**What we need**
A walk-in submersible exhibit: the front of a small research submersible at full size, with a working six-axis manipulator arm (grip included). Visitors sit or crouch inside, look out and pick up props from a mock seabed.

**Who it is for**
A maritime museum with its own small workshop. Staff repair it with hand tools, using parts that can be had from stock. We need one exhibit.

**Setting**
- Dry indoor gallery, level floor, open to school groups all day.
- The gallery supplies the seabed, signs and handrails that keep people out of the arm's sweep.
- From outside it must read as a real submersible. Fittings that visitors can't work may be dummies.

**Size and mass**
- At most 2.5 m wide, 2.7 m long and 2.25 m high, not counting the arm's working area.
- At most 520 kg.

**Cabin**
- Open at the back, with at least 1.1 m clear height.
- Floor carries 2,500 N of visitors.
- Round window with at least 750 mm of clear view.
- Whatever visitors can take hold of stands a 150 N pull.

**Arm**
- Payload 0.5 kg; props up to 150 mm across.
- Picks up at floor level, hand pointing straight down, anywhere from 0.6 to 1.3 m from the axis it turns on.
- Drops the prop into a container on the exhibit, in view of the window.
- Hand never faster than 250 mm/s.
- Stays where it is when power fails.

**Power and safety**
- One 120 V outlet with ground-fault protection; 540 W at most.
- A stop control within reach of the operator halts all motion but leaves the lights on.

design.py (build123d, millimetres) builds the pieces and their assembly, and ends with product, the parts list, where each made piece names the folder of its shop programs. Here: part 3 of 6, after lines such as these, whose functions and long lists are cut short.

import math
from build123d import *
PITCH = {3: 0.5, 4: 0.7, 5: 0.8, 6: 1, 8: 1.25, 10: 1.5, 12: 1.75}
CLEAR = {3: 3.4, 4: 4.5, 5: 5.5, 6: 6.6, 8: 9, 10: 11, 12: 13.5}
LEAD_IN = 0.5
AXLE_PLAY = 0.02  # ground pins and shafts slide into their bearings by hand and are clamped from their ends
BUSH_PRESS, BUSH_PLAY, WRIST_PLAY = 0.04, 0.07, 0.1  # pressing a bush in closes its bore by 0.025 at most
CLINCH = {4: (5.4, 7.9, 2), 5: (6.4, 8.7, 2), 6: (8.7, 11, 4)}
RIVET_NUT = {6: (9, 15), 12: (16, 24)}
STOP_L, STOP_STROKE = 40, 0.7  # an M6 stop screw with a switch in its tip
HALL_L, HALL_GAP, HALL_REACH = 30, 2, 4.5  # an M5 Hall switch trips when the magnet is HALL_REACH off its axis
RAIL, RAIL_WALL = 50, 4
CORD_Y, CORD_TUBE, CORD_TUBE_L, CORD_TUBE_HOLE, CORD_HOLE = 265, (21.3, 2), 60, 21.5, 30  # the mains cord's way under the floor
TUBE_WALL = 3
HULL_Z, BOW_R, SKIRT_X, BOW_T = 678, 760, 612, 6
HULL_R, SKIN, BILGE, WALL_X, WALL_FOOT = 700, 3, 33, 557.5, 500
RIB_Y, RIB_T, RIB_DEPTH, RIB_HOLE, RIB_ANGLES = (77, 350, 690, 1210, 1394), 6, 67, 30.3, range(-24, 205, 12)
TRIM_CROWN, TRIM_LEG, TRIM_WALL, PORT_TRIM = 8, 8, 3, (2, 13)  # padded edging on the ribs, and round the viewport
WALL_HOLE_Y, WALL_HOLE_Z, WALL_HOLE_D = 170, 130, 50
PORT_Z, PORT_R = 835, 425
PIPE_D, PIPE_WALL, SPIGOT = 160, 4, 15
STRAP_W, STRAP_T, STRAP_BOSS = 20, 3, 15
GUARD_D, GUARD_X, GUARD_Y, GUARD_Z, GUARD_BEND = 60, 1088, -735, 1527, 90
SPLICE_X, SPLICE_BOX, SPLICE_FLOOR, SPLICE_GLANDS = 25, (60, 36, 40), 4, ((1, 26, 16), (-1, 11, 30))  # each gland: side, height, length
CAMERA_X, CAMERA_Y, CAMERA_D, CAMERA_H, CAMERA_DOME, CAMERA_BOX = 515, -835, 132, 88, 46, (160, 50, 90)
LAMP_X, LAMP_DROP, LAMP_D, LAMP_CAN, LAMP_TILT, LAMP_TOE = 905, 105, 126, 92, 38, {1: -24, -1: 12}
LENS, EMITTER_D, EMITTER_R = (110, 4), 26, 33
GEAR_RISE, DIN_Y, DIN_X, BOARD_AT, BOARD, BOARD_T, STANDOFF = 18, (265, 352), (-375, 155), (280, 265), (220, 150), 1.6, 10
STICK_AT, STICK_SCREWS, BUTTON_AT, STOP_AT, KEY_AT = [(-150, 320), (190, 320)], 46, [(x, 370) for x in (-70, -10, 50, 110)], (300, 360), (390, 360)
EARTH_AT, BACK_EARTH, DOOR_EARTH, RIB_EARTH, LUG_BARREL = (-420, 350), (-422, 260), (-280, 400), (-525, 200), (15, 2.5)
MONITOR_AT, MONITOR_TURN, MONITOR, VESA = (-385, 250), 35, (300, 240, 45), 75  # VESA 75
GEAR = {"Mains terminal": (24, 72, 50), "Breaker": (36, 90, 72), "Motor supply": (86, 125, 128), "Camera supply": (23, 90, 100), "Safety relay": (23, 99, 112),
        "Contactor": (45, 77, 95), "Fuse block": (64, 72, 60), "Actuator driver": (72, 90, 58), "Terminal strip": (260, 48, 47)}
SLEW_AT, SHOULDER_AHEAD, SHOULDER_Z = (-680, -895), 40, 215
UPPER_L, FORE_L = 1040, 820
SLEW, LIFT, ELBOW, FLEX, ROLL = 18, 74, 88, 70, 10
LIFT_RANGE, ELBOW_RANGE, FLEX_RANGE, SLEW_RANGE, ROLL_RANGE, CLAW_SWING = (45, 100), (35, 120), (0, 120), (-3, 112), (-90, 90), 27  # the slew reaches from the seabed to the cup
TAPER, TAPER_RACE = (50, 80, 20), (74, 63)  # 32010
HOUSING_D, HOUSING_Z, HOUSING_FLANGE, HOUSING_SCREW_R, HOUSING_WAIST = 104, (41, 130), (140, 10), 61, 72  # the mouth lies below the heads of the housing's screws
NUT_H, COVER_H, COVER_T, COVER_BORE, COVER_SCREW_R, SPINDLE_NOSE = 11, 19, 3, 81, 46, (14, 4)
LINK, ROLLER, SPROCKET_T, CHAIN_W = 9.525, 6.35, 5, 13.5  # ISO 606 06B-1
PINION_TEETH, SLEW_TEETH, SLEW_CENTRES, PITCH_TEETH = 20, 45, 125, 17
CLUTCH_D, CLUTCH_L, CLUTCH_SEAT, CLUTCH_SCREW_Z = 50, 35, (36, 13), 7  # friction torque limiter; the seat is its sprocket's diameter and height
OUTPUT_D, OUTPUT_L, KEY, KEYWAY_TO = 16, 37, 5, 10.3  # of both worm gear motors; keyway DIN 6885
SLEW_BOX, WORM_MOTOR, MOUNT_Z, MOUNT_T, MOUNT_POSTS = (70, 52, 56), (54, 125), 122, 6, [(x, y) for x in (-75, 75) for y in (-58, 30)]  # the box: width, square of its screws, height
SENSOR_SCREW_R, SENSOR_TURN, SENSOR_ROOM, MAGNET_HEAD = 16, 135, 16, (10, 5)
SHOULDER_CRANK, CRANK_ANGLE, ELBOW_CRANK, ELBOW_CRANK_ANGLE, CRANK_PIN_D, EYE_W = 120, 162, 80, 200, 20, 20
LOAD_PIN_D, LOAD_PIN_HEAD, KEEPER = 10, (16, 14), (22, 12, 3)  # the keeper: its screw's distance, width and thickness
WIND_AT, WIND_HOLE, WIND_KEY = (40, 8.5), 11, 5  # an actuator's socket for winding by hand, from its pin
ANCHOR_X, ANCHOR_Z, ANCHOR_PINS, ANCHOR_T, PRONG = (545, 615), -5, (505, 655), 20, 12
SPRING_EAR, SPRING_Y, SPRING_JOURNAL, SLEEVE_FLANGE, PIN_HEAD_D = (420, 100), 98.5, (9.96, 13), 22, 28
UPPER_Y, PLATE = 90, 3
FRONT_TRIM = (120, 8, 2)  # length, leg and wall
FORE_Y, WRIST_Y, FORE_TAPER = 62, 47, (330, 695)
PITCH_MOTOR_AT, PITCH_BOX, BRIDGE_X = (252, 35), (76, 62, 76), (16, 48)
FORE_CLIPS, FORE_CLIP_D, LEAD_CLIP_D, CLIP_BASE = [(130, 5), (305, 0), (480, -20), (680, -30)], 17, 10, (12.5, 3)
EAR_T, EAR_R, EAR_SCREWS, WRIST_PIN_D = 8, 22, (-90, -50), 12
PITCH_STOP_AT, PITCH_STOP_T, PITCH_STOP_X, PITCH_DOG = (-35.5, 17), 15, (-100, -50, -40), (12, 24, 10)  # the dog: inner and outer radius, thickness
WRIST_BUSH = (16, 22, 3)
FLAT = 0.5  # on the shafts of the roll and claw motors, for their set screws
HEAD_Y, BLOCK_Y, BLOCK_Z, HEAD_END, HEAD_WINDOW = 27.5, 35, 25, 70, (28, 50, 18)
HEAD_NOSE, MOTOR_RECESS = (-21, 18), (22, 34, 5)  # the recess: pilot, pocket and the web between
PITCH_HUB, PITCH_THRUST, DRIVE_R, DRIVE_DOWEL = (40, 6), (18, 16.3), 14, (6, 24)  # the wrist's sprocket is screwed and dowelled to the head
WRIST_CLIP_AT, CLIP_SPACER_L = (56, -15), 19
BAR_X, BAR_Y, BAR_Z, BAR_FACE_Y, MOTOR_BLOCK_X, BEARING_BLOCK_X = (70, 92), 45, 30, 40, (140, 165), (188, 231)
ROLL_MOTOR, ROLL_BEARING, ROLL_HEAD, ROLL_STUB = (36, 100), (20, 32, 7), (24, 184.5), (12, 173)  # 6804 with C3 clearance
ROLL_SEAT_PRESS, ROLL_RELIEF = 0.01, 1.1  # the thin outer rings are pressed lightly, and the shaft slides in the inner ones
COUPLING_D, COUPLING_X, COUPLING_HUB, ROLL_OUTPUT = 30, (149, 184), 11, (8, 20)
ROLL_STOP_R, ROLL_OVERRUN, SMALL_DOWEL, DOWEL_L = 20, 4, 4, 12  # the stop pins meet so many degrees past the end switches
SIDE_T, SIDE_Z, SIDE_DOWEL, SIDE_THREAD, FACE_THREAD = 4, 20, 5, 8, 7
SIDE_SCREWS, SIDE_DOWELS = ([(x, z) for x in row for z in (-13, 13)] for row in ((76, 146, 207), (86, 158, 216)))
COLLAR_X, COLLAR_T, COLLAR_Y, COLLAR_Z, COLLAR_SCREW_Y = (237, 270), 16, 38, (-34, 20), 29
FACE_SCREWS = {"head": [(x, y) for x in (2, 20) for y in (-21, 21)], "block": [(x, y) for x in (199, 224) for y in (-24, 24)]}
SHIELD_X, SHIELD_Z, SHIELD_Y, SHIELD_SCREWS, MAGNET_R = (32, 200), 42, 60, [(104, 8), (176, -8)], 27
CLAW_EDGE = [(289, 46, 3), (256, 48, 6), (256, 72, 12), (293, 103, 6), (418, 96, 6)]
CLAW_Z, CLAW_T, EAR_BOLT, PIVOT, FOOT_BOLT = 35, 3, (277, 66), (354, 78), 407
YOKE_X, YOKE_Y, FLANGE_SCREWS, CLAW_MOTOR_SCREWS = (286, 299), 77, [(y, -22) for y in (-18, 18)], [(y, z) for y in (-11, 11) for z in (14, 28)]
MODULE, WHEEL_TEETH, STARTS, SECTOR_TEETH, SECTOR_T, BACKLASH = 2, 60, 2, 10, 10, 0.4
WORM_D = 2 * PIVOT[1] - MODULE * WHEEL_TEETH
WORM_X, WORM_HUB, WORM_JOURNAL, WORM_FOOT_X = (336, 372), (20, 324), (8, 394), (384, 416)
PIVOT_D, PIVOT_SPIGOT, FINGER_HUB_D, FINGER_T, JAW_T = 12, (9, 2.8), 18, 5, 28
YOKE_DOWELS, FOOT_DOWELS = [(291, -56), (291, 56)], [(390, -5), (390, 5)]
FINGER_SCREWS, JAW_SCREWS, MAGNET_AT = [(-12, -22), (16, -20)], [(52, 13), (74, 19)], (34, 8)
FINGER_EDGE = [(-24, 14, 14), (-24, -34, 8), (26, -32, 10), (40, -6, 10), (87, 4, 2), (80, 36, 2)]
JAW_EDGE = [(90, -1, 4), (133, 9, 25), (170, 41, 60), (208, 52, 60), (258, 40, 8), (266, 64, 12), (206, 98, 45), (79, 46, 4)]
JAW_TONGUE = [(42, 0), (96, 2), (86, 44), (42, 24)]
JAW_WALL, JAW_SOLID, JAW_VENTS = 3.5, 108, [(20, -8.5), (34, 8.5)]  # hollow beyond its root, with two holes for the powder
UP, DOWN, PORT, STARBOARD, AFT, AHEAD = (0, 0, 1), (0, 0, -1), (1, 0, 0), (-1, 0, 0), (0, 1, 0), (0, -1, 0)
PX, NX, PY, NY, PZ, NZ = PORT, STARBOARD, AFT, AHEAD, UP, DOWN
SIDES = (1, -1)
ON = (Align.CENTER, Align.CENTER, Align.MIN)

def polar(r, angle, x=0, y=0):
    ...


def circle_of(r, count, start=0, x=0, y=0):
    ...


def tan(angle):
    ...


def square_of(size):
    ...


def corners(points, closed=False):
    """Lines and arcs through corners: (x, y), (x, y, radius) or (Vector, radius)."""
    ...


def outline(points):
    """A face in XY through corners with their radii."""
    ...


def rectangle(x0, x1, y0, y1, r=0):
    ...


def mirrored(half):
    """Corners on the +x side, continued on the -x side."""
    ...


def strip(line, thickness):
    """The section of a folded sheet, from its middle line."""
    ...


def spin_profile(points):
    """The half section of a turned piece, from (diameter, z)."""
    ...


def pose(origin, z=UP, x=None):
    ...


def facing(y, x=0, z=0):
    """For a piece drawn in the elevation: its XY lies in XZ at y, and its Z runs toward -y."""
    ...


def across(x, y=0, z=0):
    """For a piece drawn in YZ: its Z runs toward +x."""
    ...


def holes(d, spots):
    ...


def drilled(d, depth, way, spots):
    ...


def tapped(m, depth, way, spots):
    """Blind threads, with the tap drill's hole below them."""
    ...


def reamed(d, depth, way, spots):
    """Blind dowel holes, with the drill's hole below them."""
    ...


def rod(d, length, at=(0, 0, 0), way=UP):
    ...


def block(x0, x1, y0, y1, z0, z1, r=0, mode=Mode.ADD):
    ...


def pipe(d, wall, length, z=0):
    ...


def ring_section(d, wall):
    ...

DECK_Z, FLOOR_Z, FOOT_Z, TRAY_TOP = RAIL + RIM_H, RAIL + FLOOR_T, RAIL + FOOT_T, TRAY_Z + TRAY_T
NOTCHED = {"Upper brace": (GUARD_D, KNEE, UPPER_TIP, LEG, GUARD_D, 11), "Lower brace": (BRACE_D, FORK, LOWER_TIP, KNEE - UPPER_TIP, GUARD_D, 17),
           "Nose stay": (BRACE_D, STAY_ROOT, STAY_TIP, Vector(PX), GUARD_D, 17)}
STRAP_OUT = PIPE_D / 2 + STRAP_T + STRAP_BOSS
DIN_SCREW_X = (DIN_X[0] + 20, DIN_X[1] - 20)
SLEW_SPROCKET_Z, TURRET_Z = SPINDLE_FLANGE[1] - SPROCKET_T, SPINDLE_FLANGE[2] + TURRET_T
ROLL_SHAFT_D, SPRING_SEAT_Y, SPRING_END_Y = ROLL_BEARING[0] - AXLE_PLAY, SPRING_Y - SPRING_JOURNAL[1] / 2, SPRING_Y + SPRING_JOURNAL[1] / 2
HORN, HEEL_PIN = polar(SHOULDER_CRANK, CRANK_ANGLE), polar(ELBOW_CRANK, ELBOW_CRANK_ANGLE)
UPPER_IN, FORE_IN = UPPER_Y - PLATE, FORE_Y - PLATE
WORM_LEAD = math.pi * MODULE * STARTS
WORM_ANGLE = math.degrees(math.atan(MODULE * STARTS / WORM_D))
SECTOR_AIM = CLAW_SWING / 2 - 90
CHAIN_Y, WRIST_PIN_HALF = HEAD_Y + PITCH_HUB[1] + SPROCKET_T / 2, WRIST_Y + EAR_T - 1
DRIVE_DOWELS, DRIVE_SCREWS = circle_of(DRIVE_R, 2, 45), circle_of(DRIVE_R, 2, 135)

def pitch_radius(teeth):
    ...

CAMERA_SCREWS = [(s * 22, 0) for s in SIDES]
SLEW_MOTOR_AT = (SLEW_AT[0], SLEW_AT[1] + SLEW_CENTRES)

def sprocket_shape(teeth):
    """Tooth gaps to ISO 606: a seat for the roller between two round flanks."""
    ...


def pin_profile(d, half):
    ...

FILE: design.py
def make_wrist_ear():
    with BuildPart() as p:
        block(EAR_SCREWS[0] - 14, EAR_R, -EAR_R, EAR_R, 0, EAR_T, EAR_R - 1)
        holes(WRIST_BUSH[0], [(0, 0)])
        holes(CLEAR[5], [(x, 0) for x in EAR_SCREWS])
        holes(3, circle_of(SENSOR_SCREW_R, 2, 90))
    return p.part


def bush(bore, d, flange, flange_t, length):
    with BuildPart() as p:
        revolve(spin_profile([(bore, -flange_t), (flange, -flange_t), (flange, 0), (d, 0), (d, length - LEAD_IN), (d - 2 * LEAD_IN, length), (bore, length)]), Axis.Z)
    return p.part


def make_wrist_bush():
    d, flange, thickness = WRIST_BUSH
    return bush(WRIST_PIN_D + WRIST_PLAY, d + BUSH_PRESS, flange, thickness, EAR_T - 0.5)


def make_wrist_pin():
    with BuildPart() as p:
        revolve(pin_profile(WRIST_PIN_D, WRIST_PIN_HALF), Axis.Z)
        tapped(6, 10, DOWN, [(0, 0, WRIST_PIN_HALF)])
    return p.part


def make_wrist_spacer():
    with BuildPart() as p:
        pipe(18, 2.5, WRIST_Y - WRIST_BUSH[2] - HEAD_Y - PITCH_DOG[2] - 0.5)
    return p.part


def make_pitch_sprocket():
    with BuildPart() as p:
        rod(*PITCH_HUB)
        rod(*PITCH_THRUST)
        extrude(Pos(0, 0, PITCH_HUB[1]) * sprocket_shape(PITCH_TEETH), SPROCKET_T)
        holes(WRIST_PIN_D + 0.03, [(0, 0)])
        holes(DRIVE_DOWEL[0], [(x, -z) for x, z in DRIVE_DOWELS])
        holes(CLEAR[5], [(x, -z) for x, z in DRIVE_SCREWS])
    return p.part

def make_pitch_dog():
    """Each of its two flanks meets a stop screw at one end of the range."""
    (inner, outer, thickness), (low, high) = PITCH_DOG, FLEX_RANGE
    lean = math.degrees(math.acos(inner / outer))
    feet, tips = [polar(inner, 180 + a) for a in (low, high)], [polar(outer, 180 + low - lean), polar(outer, 180 + high + lean)]
    with BuildPart() as p:
        extrude(Face(Wire([Edge.make_three_point_arc(feet[0], polar(inner, 180 + (low + high) / 2), feet[1]), Edge.make_line(feet[1], tips[1]),
                           Edge.make_three_point_arc(tips[1], polar(outer, (low + high) / 2), tips[0]), Edge.make_line(tips[0], feet[0])])), thickness, UP)
        holes(WRIST_PIN_D + 0.03, [(0, 0)])
        holes(DRIVE_DOWEL[0], DRIVE_DOWELS[:1])
    return p.part


def make_pitch_stop():
    """Carries both stop screws, and is the nut of the starboard ear's screws."""
    (x0, x1, x2), (y, z) = PITCH_STOP_X, PITCH_STOP_AT
    half = [(x0, 8, 4), (x1, 8, 3), (x1, z + 7, 2), (x2, z + 7, 2)]
    with BuildPart() as p:
        extrude(outline([*half, *((x, -v, r) for x, v, r in half[::-1])]), PITCH_STOP_T)
        holes(5, [(x, 0) for x in EAR_SCREWS])
        drilled(6, x2 - x1, PX, [(x1, s * z, PITCH_STOP_T - WRIST_Y + PLATE - y) for s in SIDES])
    return p.part


# ---- Wrist, drawn in its own frame

HEAD_SCREWS = [(y * 21, z * 19) for y in SIDES for z in SIDES]
TERMINAL_SCREWS = [(60, s * 8) for s in SIDES]
BAR_FACE_SCREWS = [(sum(BAR_X) / 2, s * BAR_FACE_Y) for s in SIDES]
ROLL_SCREWS = circle_of(14, 4, 45)
COUPLING_SCREW_X = (COUPLING_X[0] + COUPLING_HUB / 2, COUPLING_X[1] - COUPLING_HUB / 2)


def past_roll(r, angle):
    """Two places in YZ, so many degrees past each end of the roll, for what turns from -Z."""
    return [polar(r, end - 90 + math.copysign(angle, end)) for end in ROLL_RANGE[::-1]]


ROLL_HALLS = past_roll(MAGNET_R, math.degrees(HALL_REACH / MAGNET_R))
ROLL_STOPS = past_roll(ROLL_STOP_R, ROLL_OVERRUN + math.degrees(2 * math.asin(SMALL_DOWEL / 2 / ROLL_STOP_R)))
ROLL_STOP_OUT = COLLAR_X[0] - BEARING_BLOCK_X[1] - 1
ROLL_STOP_SEAT, SIDE_SEAT, CLAW_SEAT = (DOWEL_L - out + 0.5 for out in (ROLL_STOP_OUT, SIDE_T, CLAW_T))


def side_holes(x0, x1):
    for s in SIDES:
        tapped(4, SIDE_THREAD, (0, -s, 0), [(x, s * BLOCK_Y, z) for x, z in SIDE_SCREWS if x0 < x < x1])
        reamed(SIDE_DOWEL, SIDE_SEAT, (0, -s, 0), [(x, s * BLOCK_Y, z) for x, z in SIDE_DOWELS if x0 < x < x1])


def make_wrist_head():
    x0, x1, y = HEAD_WINDOW
    with BuildPart() as p:
        extrude(Plane.XZ * outline([(HEAD_NOSE[0], -BLOCK_Z, HEAD_NOSE[1]), (HEAD_END, -BLOCK_Z), (HEAD_END, BLOCK_Z), (HEAD_NOSE[0], BLOCK_Z, HEAD_NOSE[1])]), HEAD_Y, both=True)
        drilled(WRIST_PIN_D, 2 * HEAD_Y, PY, [(0, -HEAD_Y, 0)])
        drilled(DRIVE_DOWEL[0], 2 * HEAD_Y, PY, [(x, -HEAD_Y, z) for x, z in DRIVE_DOWELS])
        tapped(5, 12, NY, [(x, HEAD_Y, z) for x, z in DRIVE_SCREWS])
        block(x0, x1, -y, y, -BLOCK_Z, BLOCK_Z, 8.5, Mode.SUBTRACT)
        drilled(ROLL_MOTOR[0] + 1, HEAD_END - MOTOR_BLOCK_X[0] + ROLL_MOTOR[1] + 2, NX, [(HEAD_END, 0, 0)])
        tapped(4, 9, NX, [(HEAD_END, y, z) for y, z in HEAD_SCREWS])
        tapped(4, FACE_THREAD, DOWN, [(x, y, BLOCK_Z) for x, y in FACE_SCREWS["head"]])
        drilled(3, 10, DOWN, [(x, y, BLOCK_Z) for x, y in TERMINAL_SCREWS])
        drilled(5, BLOCK_Z, UP, [(0, -12, -BLOCK_Z)])
        tapped(4, 11, PY, [(WRIST_CLIP_AT[0], -HEAD_Y, WRIST_CLIP_AT[1])])
    return p.part


def face_plate(name, x0, x1, y):
    with BuildPart() as p:
        block(x0, x1, -y, y, 0, PLATE, 3)
        holes(CLEAR[4], FACE_SCREWS[name])
    return p.part


def make_head_plate():
    return face_plate("head", -4, HEAD_WINDOW[0] - 1, HEAD_Y)


def make_block_plate():
    return face_plate("block", BEARING_BLOCK_X[0] + 2, BEARING_BLOCK_X[1] - 2, BLOCK_Y - 1)


def make_wrist_bar():
    half = [(BAR_Y, BAR_Z, 2), (BAR_Y, SIDE_Z + 4), (BLOCK_Y, SIDE_Z + 4, 3.5), (BLOCK_Y, -SIDE_Z - 4, 3.5), (BAR_Y, -SIDE_Z - 4), (BAR_Y, -BAR_Z, 2)]
    with BuildPart() as p:
        extrude(Plane.YZ.offset(BAR_X[0]) * outline(mirrored(half)), BAR_X[1] - BAR_X[0])
        drilled(ROLL_MOTOR[0] + 1, BAR_X[1] - BAR_X[0], PX, [(BAR_X[0], 0, 0)])
        drilled(CLEAR[4], BAR_X[1] - BAR_X[0], PX, [(BAR_X[0], y, z) for y, z in HEAD_SCREWS])
        side_holes(*BAR_X)
        drilled(4, BAR_Z - SIDE_Z, DOWN, [(x, y, BAR_Z) for x, y in BAR_FACE_SCREWS])
    return p.part


def make_motor_block():
    x0, x1 = MOTOR_BLOCK_X
    with BuildPart() as p:
        block(x0, x1, -BLOCK_Y, BLOCK_Y, -BLOCK_Z, BLOCK_Z)
        drilled(MOTOR_RECESS[0], x1 - x0, PX, [(x0, 0, 0)])
        drilled(CLEAR[3], x1 - x0, PX, [(x0, y, z) for y, z in ROLL_SCREWS])
        drilled(MOTOR_RECESS[1], x1 - x0 - MOTOR_RECESS[2], NX, [(x1, 0, 0)])
        drilled(6, BLOCK_Z, UP, [(COUPLING_SCREW_X[0], 0, -BLOCK_Z)])  # for the coupling's set screw
        side_holes(x0, x1)
    return p.part


def make_bearing_block():
    (x0, x1), (_, d, width) = BEARING_BLOCK_X, ROLL_BEARING
    with BuildPart() as p:
        block(x0, x1, -BLOCK_Y, BLOCK_Y, -BLOCK_Z, BLOCK_Z)
        drilled(d - 4, x1 - x0, PX, [(x0, 0, 0)])
        for x, way in ((x0, PX), (x1, NX)):
            drilled(d - ROLL_SEAT_PRESS, width, way, [(x, 0, 0)])
            with Locations(pose((x, 0, 0), way)):
                Cone(d / 2 + LEAD_IN, (d - ROLL_SEAT_PRESS) / 2, LEAD_IN, align=ON, mode=Mode.SUBTRACT)
        drilled(4.2, x1 - x0, PX, [(x0, y, z) for y, z in ROLL_HALLS])
        drilled(5, HALL_L, NX, [(x1, y, z) for y, z in ROLL_HALLS])
        reamed(SMALL_DOWEL, ROLL_STOP_SEAT, NX, [(x1, y, z) for y, z in ROLL_STOPS])
        side_holes(x0, x1)
        tapped(4, FACE_THREAD, DOWN, [(x, y, BLOCK_Z) for x, y in FACE_SCREWS["block"]])
    return p.part


def make_wrist_side():
    with BuildPart() as p:
        block(BAR_X[0], BEARING_BLOCK_X[1], -SIDE_Z, SIDE_Z, 0, SIDE_T, 3)
        holes(CLEAR[4], SIDE_SCREWS)
        holes(SIDE_DOWEL, SIDE_DOWELS)
        holes(4, SHIELD_SCREWS)
    return p.part


def make_wrist_shield():
    with BuildPart() as p:
        block(*SHIELD_X, -SHIELD_Z, SHIELD_Z, 0, PLATE, 20)
        holes(CLEAR[4], SHIELD_SCREWS)
    return p.part


def spacer(length):
    with BuildPart() as p:
        pipe(8, 1.5, length)
    return p.part


def make_shield_spacer():
    return spacer(SHIELD_Y - BLOCK_Y - SIDE_T)


def make_clip_spacer():
    return spacer(CLIP_SPACER_L)


def make_roll_shaft():
    """Ground to slide through both bearings by hand; its head and the first collar hold it endwise."""
    (head, step), (stub, x0), d, seat, x1, c = ROLL_HEAD, ROLL_STUB, ROLL_SHAFT_D, BEARING_BLOCK_X[0], YOKE_X[0] + 2.5, LEAD_IN
    with BuildPart() as p:
        revolve(spin_profile([(0, x0), (stub - 1, x0), (stub, x0 + c), (stub, step), (head, step), (head, seat), (d - 1, seat), (d - 1, seat + ROLL_RELIEF), (d, seat + ROLL_RELIEF),
                              (d, x1 - c), (d - 1, x1), (4, x1), (0, x1 - 3.46)]), Axis.Z)
        block(stub / 2 - FLAT, stub, -stub, stub, x0, step - 1.5, mode=Mode.SUBTRACT)
    return p.part


def shaft_sleeve(length):
    with BuildPart() as p:
        pipe(24, 1.85, length)
    return p.part


def make_roll_spacer():
    return shaft_sleeve(COLLAR_X[0] - BEARING_BLOCK_X[1])


def make_bearing_spacer():
    """Between the inner rings; a little short, so that it loads no ball."""
    return shaft_sleeve(BEARING_BLOCK_X[1] - BEARING_BLOCK_X[0] - 2 * ROLL_BEARING[2] - 0.05)


def collar_half(depth):
    """Half a clamp collar, drawn in YZ; the two halves stand 1 apart."""
    s = math.copysign(1, depth)
    with BuildPart() as p:
        extrude(outline(mirrored([(COLLAR_Y, s * 0.5), (COLLAR_Y, depth, 4)])), COLLAR_T)
        holes(ROLL_SHAFT_D, [(0, 0)])
    return p.part


def make_collar_base():
    with BuildPart() as p:
        add(collar_half(COLLAR_Z[0]))
        tapped(6, 14, NY, [(s * COLLAR_SCREW_Y, -0.5, COLLAR_T / 2) for s in SIDES])
        holes(6, FLANGE_SCREWS)
        drilled(6.1, 3, UP, [(0, -MAGNET_R, 0)])
        reamed(SMALL_DOWEL, ROLL_STOP_SEAT, UP, [(0, -ROLL_STOP_R, 0)])
    return p.part


def make_collar_cap():
    with BuildPart() as p:
        add(collar_half(COLLAR_Z[1]))
        drilled(CLEAR[6], COLLAR_Z[1], PY, [(s * COLLAR_SCREW_Y, 0, COLLAR_T / 2) for s in SIDES])
    return p.part


# ---- Claw

CLAW_BOLTS = [*((x, s * y) for x, y in (EAR_BOLT, PIVOT) for s in SIDES), (FOOT_BOLT, 0)]
HALL_LEAD = math.degrees(HALL_REACH / math.hypot(*MAGNET_AT))
CLAW_HALLS = [tuple(Vector(PIVOT) + Vector(MAGNET_AT).rotate(Axis.Z, a))[:2] for a in (HALL_LEAD, -CLAW_SWING - HALL_LEAD)]


def make_claw_front():
    with BuildPart() as p:
        extrude(outline([*CLAW_EDGE, *((x, -y, r) for x, y, r in CLAW_EDGE[::-1])]), CLAW_T)
        holes(CLEAR[6], CLAW_BOLTS)
        holes(PIVOT_SPIGOT[0], [(PIVOT[0], s * PIVOT[1]) for s in SIDES])
    return p.part


def make_claw_back():
    """Sets the worm's distance from both fingers: yoke and worm foot are dowelled to it, and the finger pins stand in it."""
    with BuildPart() as p:
        add(make_claw_front())
        holes(5, CLAW_HALLS)
        holes(SMALL_DOWEL, YOKE_DOWELS + FOOT_DOWELS)
    return p.part


def make_claw_yoke():
    (x0, x1), (ex, ey) = YOKE_X, EAR_BOLT
    half = [(x0, 48, 9.5), (ex - 14, 48, 4), (ex - 14, YOKE_Y, 8), (x1, YOKE_Y, 6)]
    with BuildPart() as p:
        extrude(outline([*half, *((x, -y, r) for x, y, r in half[::-1])]), CLAW_Z, both=True)
        drilled(ROLL_BEARING[0] + 0.1, 3, PX, [(x0, 0, 0)])
        drilled(CLEAR[6], x1 - x0, PX, [(x0, y, z) for y, z in FLANGE_SCREWS])
        drilled(CLEAR[3], x1 - x0, PX, [(x0, y, z) for y, z in CLAW_MOTOR_SCREWS])
        drilled(6.5, 3.5, PX, [(x0, y, z) for y, z in CLAW_MOTOR_SCREWS])
        for s in SIDES:
            tapped(6, 14, (0, 0, -s), [(ex, k * ey, s * CLAW_Z) for k in SIDES])
        reamed(SMALL_DOWEL, CLAW_SEAT, UP, [(x, y, -CLAW_Z) for x, y in YOKE_DOWELS])
    return p.part


def make_worm_foot():
    x0, x1 = WORM_FOOT_X
    with BuildPart() as p:
        block(x0, x1, -10, 10, -CLAW_Z, CLAW_Z)
        drilled(12, x1 - x0, PX, [(x0, 0, 0)])
        for s in SIDES:
            tapped(6, 14, (0, 0, -s), [(FOOT_BOLT, 0, s * CLAW_Z)])
        reamed(SMALL_DOWEL, CLAW_SEAT, UP, [(x, y, -CLAW_Z) for x, y in FOOT_DOWELS])
    return p.part


def make_worm_bush():
    return bush(WORM_JOURNAL[0] + BUSH_PLAY, 12 + BUSH_PRESS, 18, 3, 11)


def make_worm():  # two starts, right hand
    (x0, x1), (hub_d, hub_x), (d, end) = WORM_X, WORM_HUB, WORM_JOURNAL
    tip, root, thrust = WORM_D / 2 + MODULE, WORM_D / 2 - 1.25 * MODULE, WORM_FOOT_X[0] - 3.1
    half = lambda r: math.pi * MODULE / 4 + (r - WORM_D / 2) * tan(20)
    groove = Plane.XZ * outline([(root, -half(root)), (tip + 1, -half(tip + 1)), (tip + 1, half(tip + 1)), (root, half(root))])
    turn = Solid.sweep(groove, Wire([Edge.make_helix(WORM_LEAD, WORM_LEAD, WORM_D / 2)]), is_frenet=True)
    with BuildPart() as p:
        revolve(spin_profile([(6, hub_x), (hub_d, hub_x), (hub_d, x0), (2 * tip, x0), (2 * tip, x1), (16, x1), (16, thrust), (d, thrust), (d, end - LEAD_IN), (d - 1, end), (0, end),
                              (0, hub_x + 17.7), (5.8, hub_x + 16), (5.8, hub_x + 14), (6, hub_x + 14)]), Axis.Z)
        for k in range(-6, 4):
            add(Pos(0, 0, PIVOT[0] + k * WORM_LEAD / STARTS) * turn, mode=Mode.SUBTRACT)
        drilled(4, hub_d / 2, NX, [(hub_d / 2, 0, hub_x + 5)])
    return p.part


SECTOR_HALF = SECTOR_TEETH * 180 / WHEEL_TEETH


def sector_blank():
    """The blank of a sector, its middle on +X."""
    tip = MODULE * (WHEEL_TEETH + 2) / 2
    a, b = polar(tip, -SECTOR_HALF), polar(tip, SECTOR_HALF)
    with BuildPart() as p:
        extrude(Face(Wire([*corners([b, polar(40, SECTOR_HALF), (10, 28, 6), (-16, 14, 8), (-16, -14, 8), (10, -28, 6), polar(40, -SECTOR_HALF), a]), Edge.make_three_point_arc(a, (tip, 0), b)])), SECTOR_T, UP)
        holes(FINGER_HUB_D, [(0, 0)])
        holes(CLEAR[4], [tuple(Vector(v).rotate(Axis.Z, -SECTOR_AIM)) for v in FINGER_SCREWS])
    return p.part


def make_sector():  # a worm wheel with helical teeth and no throat
    r = MODULE * WHEEL_TEETH / 2
    base, inv = r * math.cos(math.radians(20)), lambda a: math.tan(a) - a
    half = lambda q: math.degrees((math.pi * MODULE / 2 + BACKLASH) / 2 / r + inv(math.acos(base / q)) - inv(math.radians(20)))
    flank = lambda s: [polar(q, s * half(q)) for q in (r - 1.25 * MODULE, r, r + 1.25 * MODULE)]
    gap = Face(Wire([*(Edge.make_three_point_arc(*flank(s)) for s in SIDES), *(Edge.make_line(flank(1)[k], flank(-1)[k]) for k in (0, 2))]))
    twist = math.degrees((SECTOR_T + 2) * tan(WORM_ANGLE) / r)
    cutter = Solid.extrude_linear_with_rotation(Pos(0, 0, -1) * Rot(0, 0, -twist / 2) * gap, (0, 0, 0), (0, 0, SECTOR_T + 2), twist)
    with BuildPart() as p:
        add(sector_blank())
        with Locations(*(Rot(0, 0, k * 360 / WHEEL_TEETH - SECTOR_HALF) for k in range(SECTOR_TEETH + 1))):
            add(cutter, mode=Mode.SUBTRACT)
    return p.part


def make_finger_plate():
    with BuildPart() as p:
        extrude(outline(FINGER_EDGE), FINGER_T)
        holes(FINGER_HUB_D + 0.3, [(0, 0)])
        holes(CLEAR[4], FINGER_SCREWS + JAW_SCREWS)
        holes(6.1, [MAGNET_AT])
    return p.part


def make_finger_hub():
    with BuildPart() as p:
        revolve(pin_profile(FINGER_HUB_D + BUSH_PRESS, CLAW_Z - 0.2), Axis.Z)
        holes(PIVOT_D + BUSH_PLAY, [(0, 0)])
    return p.part


def make_finger_pin():
    d, end = PIVOT_SPIGOT[0] - AXLE_PLAY, CLAW_Z + PIVOT_SPIGOT[1]
    half = [(0, end), (d - 0.6, end), (d, end - 0.3), (d, CLAW_Z), (PIVOT_D - 0.6, CLAW_Z), (PIVOT_D, CLAW_Z - 0.3)]
    with BuildPart() as p:
        revolve(spin_profile([*half, *((a, -z) for a, z in half[::-1])]), Axis.Z)
        for s in SIDES:
            tapped(6, 16, (0, 0, -s), [(0, 0, s * end)])
    return p.part


def make_jaw():
    with BuildPart() as p:
        extrude(outline(JAW_EDGE), JAW_T / 2, both=True)
        fillet(p.edges().filter_by(Plane.XY), 3.5)
        hollow = Face(outline(JAW_EDGE).outer_wire().offset_2d(-JAW_WALL)) & rectangle(JAW_SOLID, 300, -50, 150)
        extrude(hollow, JAW_T / 2 - 3, both=True, mode=Mode.SUBTRACT)
        drilled(5, 40, NX, [(JAW_SOLID + 2, y, z) for y, z in JAW_VENTS])
        extrude(outline(JAW_TONGUE), SECTOR_T / 2, both=True)
        holes(CLEAR[4], JAW_SCREWS)
    return p.part


# ---- Bought parts, modelled by their outsides

# Head diameter, head height and key
HEADS = {"ISO4762": {3: (5.5, 3, 2.5), 4: (7, 4, 3), 5: (8.5, 5, 4), 6: (10, 6, 5), 8: (13, 8, 6)},
         "ISO7380": {3: (5.7, 1.65, 2), 4: (7.6, 2.2, 2.5), 5: (9.5, 2.75, 3), 6: (10.5, 3.3, 4), 8: (14, 4.4, 5), 10: (17.5, 5.5, 6)},
         "ISO4017": {6: (10, 4, 0), 12: (18, 7.5, 0)}}
# Width across flats, height of the hexagon, height over the insert
NUTS = {4: (7, 3.2, 5), 5: (8, 4.7, 6.2), 6: (10, 5.2, 7), 8: (13, 6.8, 9.2), 10: (16, 8.4, 11.4)}


def hexagon(flats, z0, z1, mode=Mode.ADD):
    extrude(Pos(0, 0, z0) * outline(circle_of(flats / math.sqrt(3), 6)), z1 - z0, mode=mode)


def screw(name):
    standard, size = name.split()
    m, length = map(int, size[1:].split("x"))
    with BuildPart() as p:
        rod(m, length, way=DOWN)
        if standard == "ISO4026":
            hexagon(m / 2, -2, 0, Mode.SUBTRACT)
        else:
            d, h, key = HEADS[standard][m]
            if standard == "ISO4017":
                hexagon(d, 0, h)
            else:
                crown = [(d, h * 0.15), (d * 0.9, h * 0.4), (d * 0.42, h)] if standard == "ISO7380" else [(d, h * 0.9), (d * 0.9, h)]
                revolve(spin_profile([(0, 0), (d, 0), *crown, (0, h)]), Axis.Z)
                hexagon(key, h * 0.45, h, Mode.SUBTRACT)
    return p.part


def lock_nut(m):
    flats, h, top = NUTS[m]
    with BuildPart() as p:
        hexagon(flats, 0, h)
        rod(flats * 0.9, top)
        holes(m, [(0, 0)])
    return p.part


def washer(bore, d, length):
    with BuildPart() as p:
        pipe(d, (d - bore) / 2, length)
    return p.part


def thin_nut(m, flats, h):
    with BuildPart() as p:
        hexagon(flats, 0, h)
        holes(m, [(0, 0)])
    return p.part


def clinch_nut(m):
    hole, d, h = CLINCH[m]
    with BuildPart() as p:
        revolve(spin_profile([(m, -0.9), (hole, -0.9), (hole, 0), (d, 0), (d, h), (m, h)]), Axis.Z)
    return p.part


def rivet_nut(m):  # its bulge behind the wall is left out
    hole, length = RIVET_NUT[m]
    with BuildPart() as p:
        pipe(hole + 0.04, (hole + 0.04 - m) / 2, length, -length)
    return p.part


def load_pin():
    """Its keeper lies on z = 0 along +X, and its lead leaves the head."""
    d, length, (head, h), (reach, width, t) = LOAD_PIN_D - AXLE_PLAY, EYE_W + 2 * PRONG + 2, LOAD_PIN_HEAD, KEEPER
    with BuildPart() as p:
        revolve(spin_profile([(0, -length), (d - 2 * LEAD_IN, -length), (d, LEAD_IN - length), (d, 0), (head, 0), (head, h), (0, h)]), Axis.Z)
        block(0, reach + width / 2, -width / 2, width / 2, 0, t, 4)
        holes(CLEAR[4], [(reach, 0)])
    return p.part


def inner_ring(size, share=0.16):
    return washer(size[0], size[0] + 2 * share * (size[1] - size[0]), size[2])


def outer_ring(size, share=0.16):
    return washer(size[0] + 2 * share * (size[1] - size[0]) + 0.2, size[1], size[2])


def taper_cone():  # its rollers and cage are part of it
    """Its back is z = 0."""
    (bore, _, width), (big, small) = TAPER, TAPER_RACE
    with BuildPart() as p:
        revolve(spin_profile([(bore, 0), (big, 0), (small, width), (bore, width)]), Axis.Z)
    return p.part


def taper_cup():
    (_, d, width), (big, small) = TAPER, TAPER_RACE
    with BuildPart() as p:
        revolve(spin_profile([(big + 0.06, 0), (d, 0), (d, width), (small + 0.06, width)]), Axis.Z)
    return p.part


def spindle_nut():
    with BuildPart() as p:
        revolve(spin_profile([(50, 0), (59, 0), (70, 4), (70, NUT_H), (50, NUT_H)]), Axis.Z)
        with PolarLocations(35, 4):
            Box(5, 6, 30, mode=Mode.SUBTRACT)
    return p.part


def dowel(d, length):
    """ISO 2338."""
    with BuildPart() as p:
        revolve(spin_profile([(0, 0), (0.8 * d, 0), (d, 0.1 * d), (d, length - 0.1 * d), (0.8 * d, length), (0, length)]), Axis.Z)
    return p.part


def disc(d, h):
    with BuildPart() as p:
        rod(d, h)
    return p.part


def clutch():
    """Flange, lining, the sprocket's seat, lining, pressure plate, disc spring and setting nut."""
    d, (seat, z) = CLUTCH_D, CLUTCH_SEAT
    top = z + SPROCKET_T
    with BuildPart() as p:
        revolve(spin_profile([(OUTPUT_D, 0), (d, 0), (d, z - 3), (d - 1, z - 3), (d - 1, z), (seat, z), (seat, top), (d - 1, top), (d - 1, top + 3), (d, top + 3), (d, top + 6), (d - 2, top + 6), (d - 2, top + 7.5),
                              (seat - 4, top + 9), (seat - 4, CLUTCH_L), (OUTPUT_D, CLUTCH_L)]), Axis.Z)
        hexagon(seat, top + 9, CLUTCH_L - 1)
        holes(OUTPUT_D, [(0, 0)])
        block(0, KEYWAY_TO, -KEY / 2, KEY / 2, 0, CLUTCH_L, mode=Mode.SUBTRACT)
        drilled(4, d / 2, PX, [(-d / 2, 0, CLUTCH_SCREW_Z)])
    return p.part


def pinion():
    with BuildPart() as p:
        extrude(Pos(0, 0, CLUTCH_SEAT[1]) * sprocket_shape(PINION_TEETH), SPROCKET_T)
        holes(CLUTCH_SEAT[0], [(0, 0)])
    return p.part


def coupling():  # its jaws and spider are one ring
    (x0, x1), d, hub = COUPLING_X, COUPLING_D, COUPLING_HUB
    with BuildPart() as p:
        revolve(spin_profile([(ROLL_OUTPUT[0], x0), (d, x0), (d, x0 + hub), (d - 2, x0 + hub), (d - 2, x1 - hub), (d, x1 - hub), (d, x1), (ROLL_STUB[0], x1), (ROLL_STUB[0], x1 - hub - 1), (ROLL_OUTPUT[0], x1 - hub - 1)]), Axis.Z)
        drilled(4, d / 2, NX, [(d / 2, 0, x) for x in COUPLING_SCREW_X])
    return p.part


def two_rounds(r0, r1, centres):
    """The line round two circles on X."""
    turn = math.degrees(math.acos((r0 - r1) / centres))
    a, b = ([polar(r, t, x) for t in turns] for r, x, turns in ((r0, 0, (turn, 180, -turn)), (r1, centres, (-turn, 0, turn))))
    return Wire([Edge.make_three_point_arc(*a), Edge.make_line(a[2], b[0]), Edge.make_three_point_arc(*b), Edge.make_line(b[2], a[0])])


def chain(name, *wheels):  # each row of plates is one band
    """Roller chain 06B round two sprockets, each a copy and its teeth."""
    (r0, r1), half = (pitch_radius(teeth) for _, teeth in wheels), 5.72 / 2
    frames = [place_of(name).inverse() * place_of(copy) for copy, _ in wheels]
    centres = frames[1].position.X
    turn = math.degrees(math.acos((r0 - r1) / centres))
    loop = lambda out: two_rounds(r0 + out, r1 + out, centres)
    start, end = Vector(polar(r0, turn)), Vector(polar(r1, turn, centres))
    spots = [start + (end - start).normalized() * (k * LINK) for k in range(int((end - start).length / LINK) + 1)]
    free = [(v.X, s * v.Y) for v in spots for s in SIDES if v.length > r0 + 5.3 and (v - Vector(centres, 0)).length > r1 + 5.3]
    gaps = [[point(frame, *v, 0) for v in circle_of(pitch_radius(teeth), teeth)] for frame, (_, teeth) in zip(frames, wheels)]
    seated = [(v.X, v.Y) for v in gaps[0] if v.X < start.X + 3] + [(v.X, v.Y) for v in gaps[1] if v.X > end.X - 3]
    with BuildPart() as p:
        for z in (half, -half - 3):
            extrude(Pos(0, 0, z) * Face(loop(4.1), [loop(-4.1)]), 3, UP)
        with Locations(*free, *seated):
            Cylinder(ROLLER / 2, CHAIN_W)
    return p.part


def worm_gearmotor(size):
    """The case; the output face is z = 0 and the motor lies along +X."""
    (a, screws, h), (d, length) = size, WORM_MOTOR
    with BuildPart() as p:
        block(-a / 2, a / 2, -a / 2, a / 2, -h, 0, 5)
        rod(d, length, (a / 2, 18, -h / 2), PX)
        drilled(OUTPUT_D + 0.1, 21, DOWN, [(0, 0, 0)])
        for z, way in ((0, DOWN), (-h, UP)):
            drilled(6, 12, way, [(x, y, z) for x, y in square_of(screws)])
    return p.part


def output_shaft(d, inside, length, keyed=None, flat=None):
    with BuildPart() as p:
        rod(d, inside + length, (0, 0, -inside))
        if keyed:
            block(0, KEYWAY_TO - 0.3, -KEY / 2, KEY / 2, keyed, length)
        if flat:
            block(d / 2 - FLAT, d, -d, d, flat, length, mode=Mode.SUBTRACT)
    return p.part


def roll_gearmotor():
    d, length = ROLL_MOTOR
    with BuildPart() as p:
        rod(d, length, way=DOWN)
        rod(21.9, 2)
        drilled(8.1, 18, DOWN, [(0, 0, 2)])
        drilled(3, 7, DOWN, ROLL_SCREWS)
    return p.part


def claw_gearmotor():
    """Right-angle gearmotor; its back is z = 0."""
    with BuildPart() as p:
        block(-16, 16, -12, 34, 0, 24, 3)
        rod(24, 46, (-16, 22.5, 14), NX)
        drilled(6.1, 13, DOWN, [(0, 0, 24)])
        drilled(3, 8, UP, CLAW_MOTOR_SCREWS)
    return p.part


def actuator_case(length):
    """From its rear eye along +X; the motor lies beside the tube."""
    with BuildPart() as p:
        extrude(Plane.XZ * rectangle(-13, 30, -13, 13, 12), EYE_W / 2, both=True)
        extrude(Plane.YZ.offset(19) * rectangle(-75, 25, -25, 25, 20), 45)
        rod(36, length - 64, (64, 0, 0), PX)
        rod(48, 120, (64, -50, 0), PX)
        drilled(20.1, length - 70, NX, [(length, 0, 0)])
        drilled(LOAD_PIN_D + 0.02, EYE_W, PY, [(0, -EYE_W / 2, 0)])
        extrude(pose((math.hypot(*WIND_AT), -75, 0), PY) * outline(circle_of(WIND_KEY / math.sqrt(3), 6)), 8, mode=Mode.SUBTRACT)
    return p.part


def eyed_rod(d, length, eye, bore, width):
    """A rod that runs from its eye toward -X."""
    with BuildPart() as p:
        rod(eye, width, (0, -width / 2, 0), PY)
        rod(d * 0.6, eye, (0, 0, 0), NX)
        rod(d, length - eye / 2 - 4, (-eye / 2 - 4, 0, 0), NX)
        drilled(bore, width, PY, [(0, -width / 2, 0)])
    return p.part


def spring_tube():
    with BuildPart() as p:
        rod(20, 12, (0, -6, 0), PY)
        rod(9, 20, (0, 0, 0), PX)
        rod(19, 272, (18, 0, 0), PX)
        drilled(6.1, 230, NX, [(290, 0, 0)])
        drilled(10.05, 12, PY, [(0, -6, 0)])
    return p.part


def angle_sensor(d, length, screw_r, m):
    """The magnet turns free in its hollow."""
    with BuildPart() as p:
        block(-screw_r - m - 1, screw_r + m + 1, -d / 2, d / 2, 0, PLATE, 8)
        rod(d, length)
        holes(CLEAR[m], circle_of(screw_r, 2))
        drilled(SENSOR_ROOM, MAGNET_HEAD[1], UP, [(0, 0, 0)])
    return p.part


def sensor_magnet():
    with BuildPart() as p:
        hexagon(MAGNET_HEAD[0], 0, MAGNET_HEAD[1])
        rod(6, 8, way=DOWN)
    return p.part


def stop_screw():
    """The tip of its plunger is z = 0."""
    with BuildPart() as p:
        rod(6, STOP_L - STOP_STROKE, (0, 0, -STOP_L))
        rod(2, STOP_STROKE, way=DOWN)
    return p.part


def terminal_block(length, width, h, m, pitch):
    with BuildPart() as p:
        block(-length / 2, length / 2, -width / 2, width / 2, 0, h, 2)
        holes(CLEAR[m], [(s * pitch / 2, 0) for s in SIDES])
    return p.part


def strap():
    with BuildPart() as p:
        pipe(PIPE_D + 2 * STRAP_T, STRAP_T, STRAP_W, -STRAP_W / 2)
        rod(15, STRAP_BOSS + 1, (STRAP_OUT, 0, 0), NX)
        block(-PIPE_D / 2 - 17, -PIPE_D / 2 - 1, -6, 6, -STRAP_W / 2, STRAP_W / 2)
        drilled(8, 13, NX, [(STRAP_OUT, 0, 0)])
    return p.part


def lamp():
    with BuildPart() as p:
        revolve(spin_profile([(0, -58), (LAMP_CAN - 4, -58, 22), (LAMP_CAN - 4, 38), (LAMP_D, 66), (LAMP_D, 98, 3), (110, 98), (110, 92), (0, 92)]), Axis.Z)
        rod(22, LAMP_CAN, (-LAMP_CAN / 2, 0, 0), PX)
        for s in SIDES:
            drilled(6, 10, (-s, 0, 0), [(s * LAMP_CAN / 2, 0, 0)])
    return p.part


def lamp_lens():
    """With a low dome over each of its seven emitters."""
    d, t = LENS
    with BuildPart() as p:
        rod(d, t)
        with Locations((0, 0), *circle_of(EMITTER_R, 6)):
            add(Solid.revolve(Plane.XZ * Face(Wire([Edge.make_line((0, t), (EMITTER_D / 2, t)), Edge.make_tangent_arc((0, t + 2), PX, (EMITTER_D / 2, t)), Edge.make_line((0, t + 2), (0, t))])), 360, Axis.Z))
    return p.part


def camera():
    with BuildPart() as p:
        revolve(spin_profile([(0, 0), (CAMERA_D - 10, 0, 12), (CAMERA_D, -CAMERA_H + 22, 10), (2 * CAMERA_DOME + 10, -CAMERA_H), (0, -CAMERA_H)]), Axis.Z)
        drilled(5, 10, DOWN, CAMERA_SCREWS)
    return p.part


def splice_box():
    """Its saddle lies on the guard's top bar, whose crown is z = 0."""
    length, width, h = SPLICE_BOX
    with BuildPart() as p:
        extrude(Plane.XZ * outline(mirrored([(length / 2, -3), (length / 2, h, 18)])), width / 2, both=True)
        for side, z, out in SPLICE_GLANDS:
            rod(16, length / 2 + out, (0, 0, z), (side, 0, 0))
        drilled(GUARD_D, 2 * length, PX, [(-length, 0, -GUARD_D / 2)])
        drilled(11, h, UP, [(0, 0, SPLICE_FLOOR)])
        drilled(RIVET_NUT[6][0] + 1, 3, DOWN, [(0, 0, 0)])
        holes(CLEAR[6], [(0, 0)])
    return p.part

def camera_dome():
    with BuildPart() as p:
        Sphere(CAMERA_DOME)
        split(bisect_by=Plane.XY, keep=Keep.BOTTOM)
    return p.part


def din_rail():
    """EN 60715 TH35-7.5 along X."""
    with BuildPart() as p:
        extrude(Plane.YZ.offset(DIN_X[0]) * strip(mirrored([(17.5, 7), (13, 7), (13, 0.5)]), 1), DIN_X[1] - DIN_X[0], PX)
        holes(CLEAR[5], [(x, 0) for x in DIN_SCREW_X])
    return p.part


def rail_unit(name):
    w, depth, h = GEAR[name]
    with BuildPart() as p:
        extrude(Plane.YZ * outline(mirrored([(depth / 2, 3), (depth / 2, h * 0.7), (depth / 2 - 14, h * 0.7), (depth / 2 - 14, h)])), w / 2, both=True)
        block(-w, w, -17.5, 17.5, 6.5, 7.5, mode=Mode.SUBTRACT)
        block(-w, w, -17, 17, 0, 7.5, mode=Mode.SUBTRACT)
    return p.part


def joystick():
    with BuildPart() as p:
        block(-30, 30, -30, 30, 0, PLATE, 6)
        revolve(spin_profile([(0, -48), (42, -48), (42, 3), (44, 3), (14, 32), (12, 32), (12, 62), (34, 76, 14), (34, 100, 16), (0, 100)]), Axis.Z)
        holes(CLEAR[4], square_of(STICK_SCREWS))
    return p.part


def button(d, h):
    with BuildPart() as p:
        revolve(spin_profile([(0, -48), (20, -48), (20, -14), (22, -14), (22, 0), (29, 0), (29, 6), (22, 6), (22, h - 10), (d, h - 10), (d, h, 4), (0, h)]), Axis.Z)
    return p.part


def monitor():
    """Its back is z = 0."""
    w, h, depth = MONITOR
    with BuildPart() as p:
        block(-w / 2, w / 2, -h / 2, h / 2, 0, depth, 8)
        block(16 - w / 2, w / 2 - 16, 16 - h / 2, h / 2 - 16, depth - 3, depth, mode=Mode.SUBTRACT)
        drilled(4, 9, UP, square_of(VESA))
    return p.part


def grommet(d):
    with BuildPart() as p:
        revolve(spin_profile([(d - 6, -4), (d - 2, -4), (d + 3, 0), (d, 0), (d, SKIN), (d + 8, SKIN), (d + 8, SKIN + 4), (d - 6, SKIN + 4)]), Axis.Z)
    return p.part


def entry_plate(ways, side):
    with BuildPart() as p:
        add(grommet(WALL_HOLE_D))
        rod(WALL_HOLE_D - 5, SKIN + 4)
        for y, z, d in ways.values():
            holes(d, [(side * y, z)])
    return p.part


def rib_opening(over):
    """The room inside a rib, so much larger, from just above the floor."""
    r, x, low = HULL_R - SKIN - RIB_DEPTH + over, WALL_FOOT - 5 + over, FLOOR_Z + 2
    z = HULL_Z - math.sqrt(r * r - x * x)
    return [Edge.make_line((x, low), (x, z)), Edge.make_three_point_arc((x, z), (0, HULL_Z + r), (-x, z)), Edge.make_line((-x, z), (-x, low))]


def rib_band(inner, outer):
    a, b = rib_opening(inner), rib_opening(outer)
    return Face(Wire([*a, *b, Edge.make_line(a[0] @ 0, b[0] @ 0), Edge.make_line(a[2] @ 1, b[2] @ 1)]))


def rib_trim():
    with BuildPart() as p:
        extrude(Pos(0, 0, -TRIM_WALL) * rib_band(-TRIM_CROWN, TRIM_LEG), RIB_T + 2 * TRIM_WALL, UP)
        crown = [e @ 0.5 for e in rib_opening(-TRIM_CROWN)]
        fillet([e for e in p.edges() if any(math.hypot((e @ 0.5).X - v.X, (e @ 0.5).Y - v.Y) < 0.01 for v in crown)], 5)
        extrude(rib_band(0, TRIM_LEG + 1), RIB_T, UP, mode=Mode.SUBTRACT)
    return p.part


def port_trim():
    """An angle that lies in the bow plate's bore and on its back, which is z = 0."""
    (wall, leg), d = PORT_TRIM, 2 * PORT_R
    with BuildPart() as p:
        revolve(spin_profile([(d, 0), (d, BOW_T), (d - 2 * wall, BOW_T, 1.5), (d - 2 * wall, -2 * wall, 5), (d + 2 * leg, -2 * wall, 3), (d + 2 * leg, 0)]), Axis.Z)
    return p.part


def tie_mount(bore):
    """Its base lies on z = 0, and the cables run along X."""
    w, h = CLIP_BASE
    with BuildPart() as p:
        block(-w / 2, w / 2, -w / 2, w / 2, 0, h, 1)
        extrude(Plane.YZ * Pos(0, h + bore / 2 + 0.5) * ring_section(bore + 2, 1), 2, both=True)
    return p.part


def ring_lug():
    x, r = LUG_BARREL
    with BuildPart() as p:
        block(-5, x, -5, 5, 0, 1, 4.9)
        rod(2 * r - 0.4, 10, (x - 5, 0, r), PX)
        holes(5.3, [(0, 0)])
    return p.part


def tube_plug(d):
    bore = d - 2 * TUBE_WALL + 0.08
    with BuildPart() as p:
        revolve(spin_profile([(0, -12), (bore - 2, -12), (bore, -10), (bore, 0), (d, 0), (d, 3, 2), (0, 3)]), Axis.Z)
    return p.part


def cord_grommet():
    d, bore = CORD_TUBE[0], CORD_TUBE[0] - 2 * CORD_TUBE[1] + 0.08
    with BuildPart() as p:
        revolve(spin_profile([(10, -8), (bore - 2, -8), (bore, -6), (bore, 0), (d, 0), (d, 3, 2), (10, 3, 2)]), Axis.Z)
    return p.part


def rail_plug(wall):
    half = RAIL / 2 - wall + 0.02
    with BuildPart() as p:
        block(-RAIL / 2, RAIL / 2, -RAIL / 2, RAIL / 2, 0, 3, wall)
        block(-half, half, -half, half, -14, 0, 2)
    return p.part


def p_clip(bore, t, width, y):
    """Its foot lies on z = 0 round the screw, and the cable runs along X."""
    with BuildPart() as p:
        extrude(Plane.YZ * Pos(y, bore / 2 + t) * ring_section(bore + 2 * t, t), width / 2, both=True)
        block(-width / 2, width / 2, -6, y, 0, t)
        holes(CLEAR[4], [(0, 0)])
    return p.part


def front_trim():
    """Along Z, on a plate that runs from the origin toward +X."""
    length, leg, wall = FRONT_TRIM
    half = PLATE / 2 + wall
    with BuildPart() as p:
        extrude(outline([(-half, -half, half - 0.1), (leg, -half), (leg, half), (-half, half, half - 0.1)]), length / 2, both=True)
        block(0, leg, -PLATE / 2, PLATE / 2, -length, length, mode=Mode.SUBTRACT)
    return p.part


def cable_tie(tube, r):
    """Round a tube on Z, and cables of that radius on its +X side."""
    with BuildPart() as p:
        extrude(Face(two_rounds(tube / 2 + 1.3, r + 1.3, tube / 2 + r), [two_rounds(tube / 2, r, tube / 2 + r)]), 3.8, both=True)
    return p.part


def v_ring():
    """Stretched over the housing; its lip bends against the sprocket."""
    d, top = HOUSING_D - 3, SLEW_SPROCKET_Z
    with BuildPart() as p:
        revolve(spin_profile([(d, top - 13.5), (d + 12, top - 13.5), (d + 12, top - 6), (d + 4, top - 5), (d + 12, top + 1), (d + 9, top + 1), (d, top - 5.5)]), Axis.Z)
    return p.part


def gland():
    with BuildPart() as p:
        hexagon(19, 0, 3.5)
        revolve(spin_profile([(10, -8), (16, -8), (16, 5.5), (21.2, 5.5), (21.2, 19), (15.2, 25), (10, 25)]), Axis.Z)
        holes(10, [(0, 0)])
    return p.part


def plug():
    with BuildPart() as p:
        block(-24, 24, 0, 90, 0, 36, 7)
        for x in (-6.35, 6.35):
            block(x - 0.75, x + 0.75, 90, 107, 18, 24.4)
        rod(4.8, 21, (0, 90, 10), PY)
        for x in (-9, 9):  # test and reset
            rod(10, 2, (x, 45, 36))
    return p.part


# ---- The links' frames

TURRET = Pos(*SLEW_AT) * Rot(0, 0, SLEW - 90)
SHOULDER = TURRET * Pos(SHOULDER_AHEAD, 0, SHOULDER_Z)
UPPER = SHOULDER * Rot(0, -LIFT, 0)
FORE = UPPER * Pos(UPPER_L, 0, 0) * Rot(0, 180 - ELBOW, 0)
WRIST = FORE * Pos(FORE_L, 0, 0) * Rot(0, FLEX, 0)
CLAW = WRIST * Rot(ROLL, 0, 0)


def point(frame, *v):
    return (frame * Pos(*v)).position


def heading(frame, way):
    return point(frame, *way) - frame.position


def aimed(start, end):
    """A frame in the arm's plane whose X runs from start to end."""
    way = (end - start).normalized()
    return pose(start, way.cross(heading(UPPER, PY)), way)


def leaning(start, end):
    """For a tube between two level faces: Z runs from start to end, and X dips."""
    way = (Vector(end) - Vector(start)).normalized()
    return pose(start, way, way * way.Z - Vector(UP))


def on_mate(name, side):
    _, start, end, mate, _, _ = NOTCHED[name]
    start, end, mate = (Vector(side * v.X, v.Y, v.Z) for v in (start, end, mate))
    way = (end - start).normalized()
    return pose(start, (mate - way * mate.dot(way)) * -math.copysign(1, mate.dot(way)), way)


def both(y, thickness):
    """A plate of the elevation about y, to port and turned over to starboard."""
    return [facing(y + thickness / 2), pose((0, y - thickness / 2, 0), PY, NX)]


def outward(side, x, y, z=0):
    """On an arm's side: Z points away from its middle."""
    return pose((x, side * y, z), (0, side, 0), PX)


def flank(side, x, y):
    """Likewise, turned so that a boss's holes meet those of the side plate."""
    return outward(side, x, y) * Rot(0, 0, 45 + 45 * side)


def over(frame, spots, z=0, flip=False):
    """Screws or nuts at spots of a frame's XY."""
    return [frame * pose((x, y, z), DOWN if flip else UP, PX) for x, y in spots]


HERE = Location()
SHOULDER_EYES = point(UPPER, ANCHOR_PINS[0], 0, ANCHOR_Z), point(SHOULDER, HORN[0], 0, HORN[1])
ELBOW_EYES = point(UPPER, ANCHOR_PINS[1], 0, ANCHOR_Z), point(FORE, HEEL_PIN[0], 0, HEEL_PIN[1])
SPRING_EYES = point(SHOULDER, HORN[0], SPRING_Y, HORN[1]), point(UPPER, SPRING_EAR[0], SPRING_Y, SPRING_EAR[1])
FRAMES = {"frame": HERE, "turret": TURRET, "upper arm": UPPER, "forearm": FORE, "wrist": WRIST, "claw": CLAW,
          "port finger": CLAW * Pos(*PIVOT), "starboard finger": CLAW * Rot(180, 0, 0) * Pos(*PIVOT), "worm": CLAW * across(0) * Rot(0, 0, 45),
          "slew output": pose((*SLEW_MOTOR_AT, MOUNT_Z), UP, NX), "pitch output": FORE * pose((PITCH_MOTOR_AT[0], PITCH_BOX[2] - FORE_IN, PITCH_MOTOR_AT[1]), PY, NX)}
for unit, eyes in (("shoulder", SHOULDER_EYES), ("elbow", ELBOW_EYES), ("spring", SPRING_EYES)):
    FRAMES[unit + " case"] = aimed(*eyes)
    FRAMES[unit + " rod"] = aimed(*eyes) * Pos((eyes[1] - eyes[0]).length, 0, 0)

# ---- The pieces and their places

STEEL, ALU, ALU_SHEET, SHAFT = "mild steel S235", "aluminium 6061-T6", "aluminium 5052-H32", "alloy steel 42CrMo4"
BLACK, DARK, YELLOW, PALE, GREY, WHITE = "#17171b paint", "#3b3940 paint", "#f7c800 paint", "#e3d2bc paint", "#a9a4a8 paint", "#ece6d8 paint"
# The pins are cut from quenched and tempered bar. All screws of the arm that have no lock nut are set with medium threadlocker.
MADE, BOUGHT, AT = {}, {}, {}


def place(name, body, places):
    AT.setdefault(name, []).extend((body, FRAMES[body] * p) for p in (places if isinstance(places, list) else [places]))


def made(name, material, finish, body, places, **words):
    MADE[name] = material, finish, words
    place(name, body, places)


def bought(name, sold_as, body, places, **words):
    BOUGHT[name] = {"bought": sold_as, **({"finish": "stainless steel"} if sold_as.startswith("ISO") else {}), **words}
    place(name, body, places)


def thread(d, start, end, male=False, pitch=None):
    return {"male": male, "d": d, "pitch": pitch or PITCH[d], "from": list(start), "to": list(end)}


def sockets(m, spots, z0, z1):
    return [thread(m, (x, y, z0), (x, y, z1)) for x, y in spots]


def rivet_nuts(name, m, places):
    bought(name, f"flush rivet nut M{m}, steel", "frame", places, finish="zinc steel", material="steel", grams=round(m * m / 8), threads=[thread(m, (0, 0, 0), (0, 0, -RIVET_NUT[m][1]))])


def box_threads(size):
    return sockets(6, square_of(size[1]), 0, -12) + sockets(6, square_of(size[1]), -size[2], 12 - size[2])


def slip_clutch(joint, setting, z):
    """A torque limiter with its sprocket, keyed to a gear motor's shaft."""
    body, sold_as = joint.lower() + " output", f"friction torque limiter 50 x 35, 10 to 50 N m, set to {setting} N m, with a sprocket 06B-1 of {PINION_TEETH} teeth, bore 16 with keyway"
    seat = Pos(0, 0, z - CLUTCH_SEAT[1])
    bought(joint + " clutch", sold_as, body, seat, finish="zinc steel", material="steel", grams=340, threads=[thread(4, (-CLUTCH_D / 2, 0, CLUTCH_SCREW_Z), (-OUTPUT_D / 2, 0, CLUTCH_SCREW_Z))])
    bought(joint + " pinion", sold_as, body, seat, finish="blackened steel", material="steel", grams=70)
    bought("Sprocket screw", "ISO4026 M4x16", body, seat * pose((-OUTPUT_D / 2 - 16, 0, CLUTCH_SCREW_Z), NX))
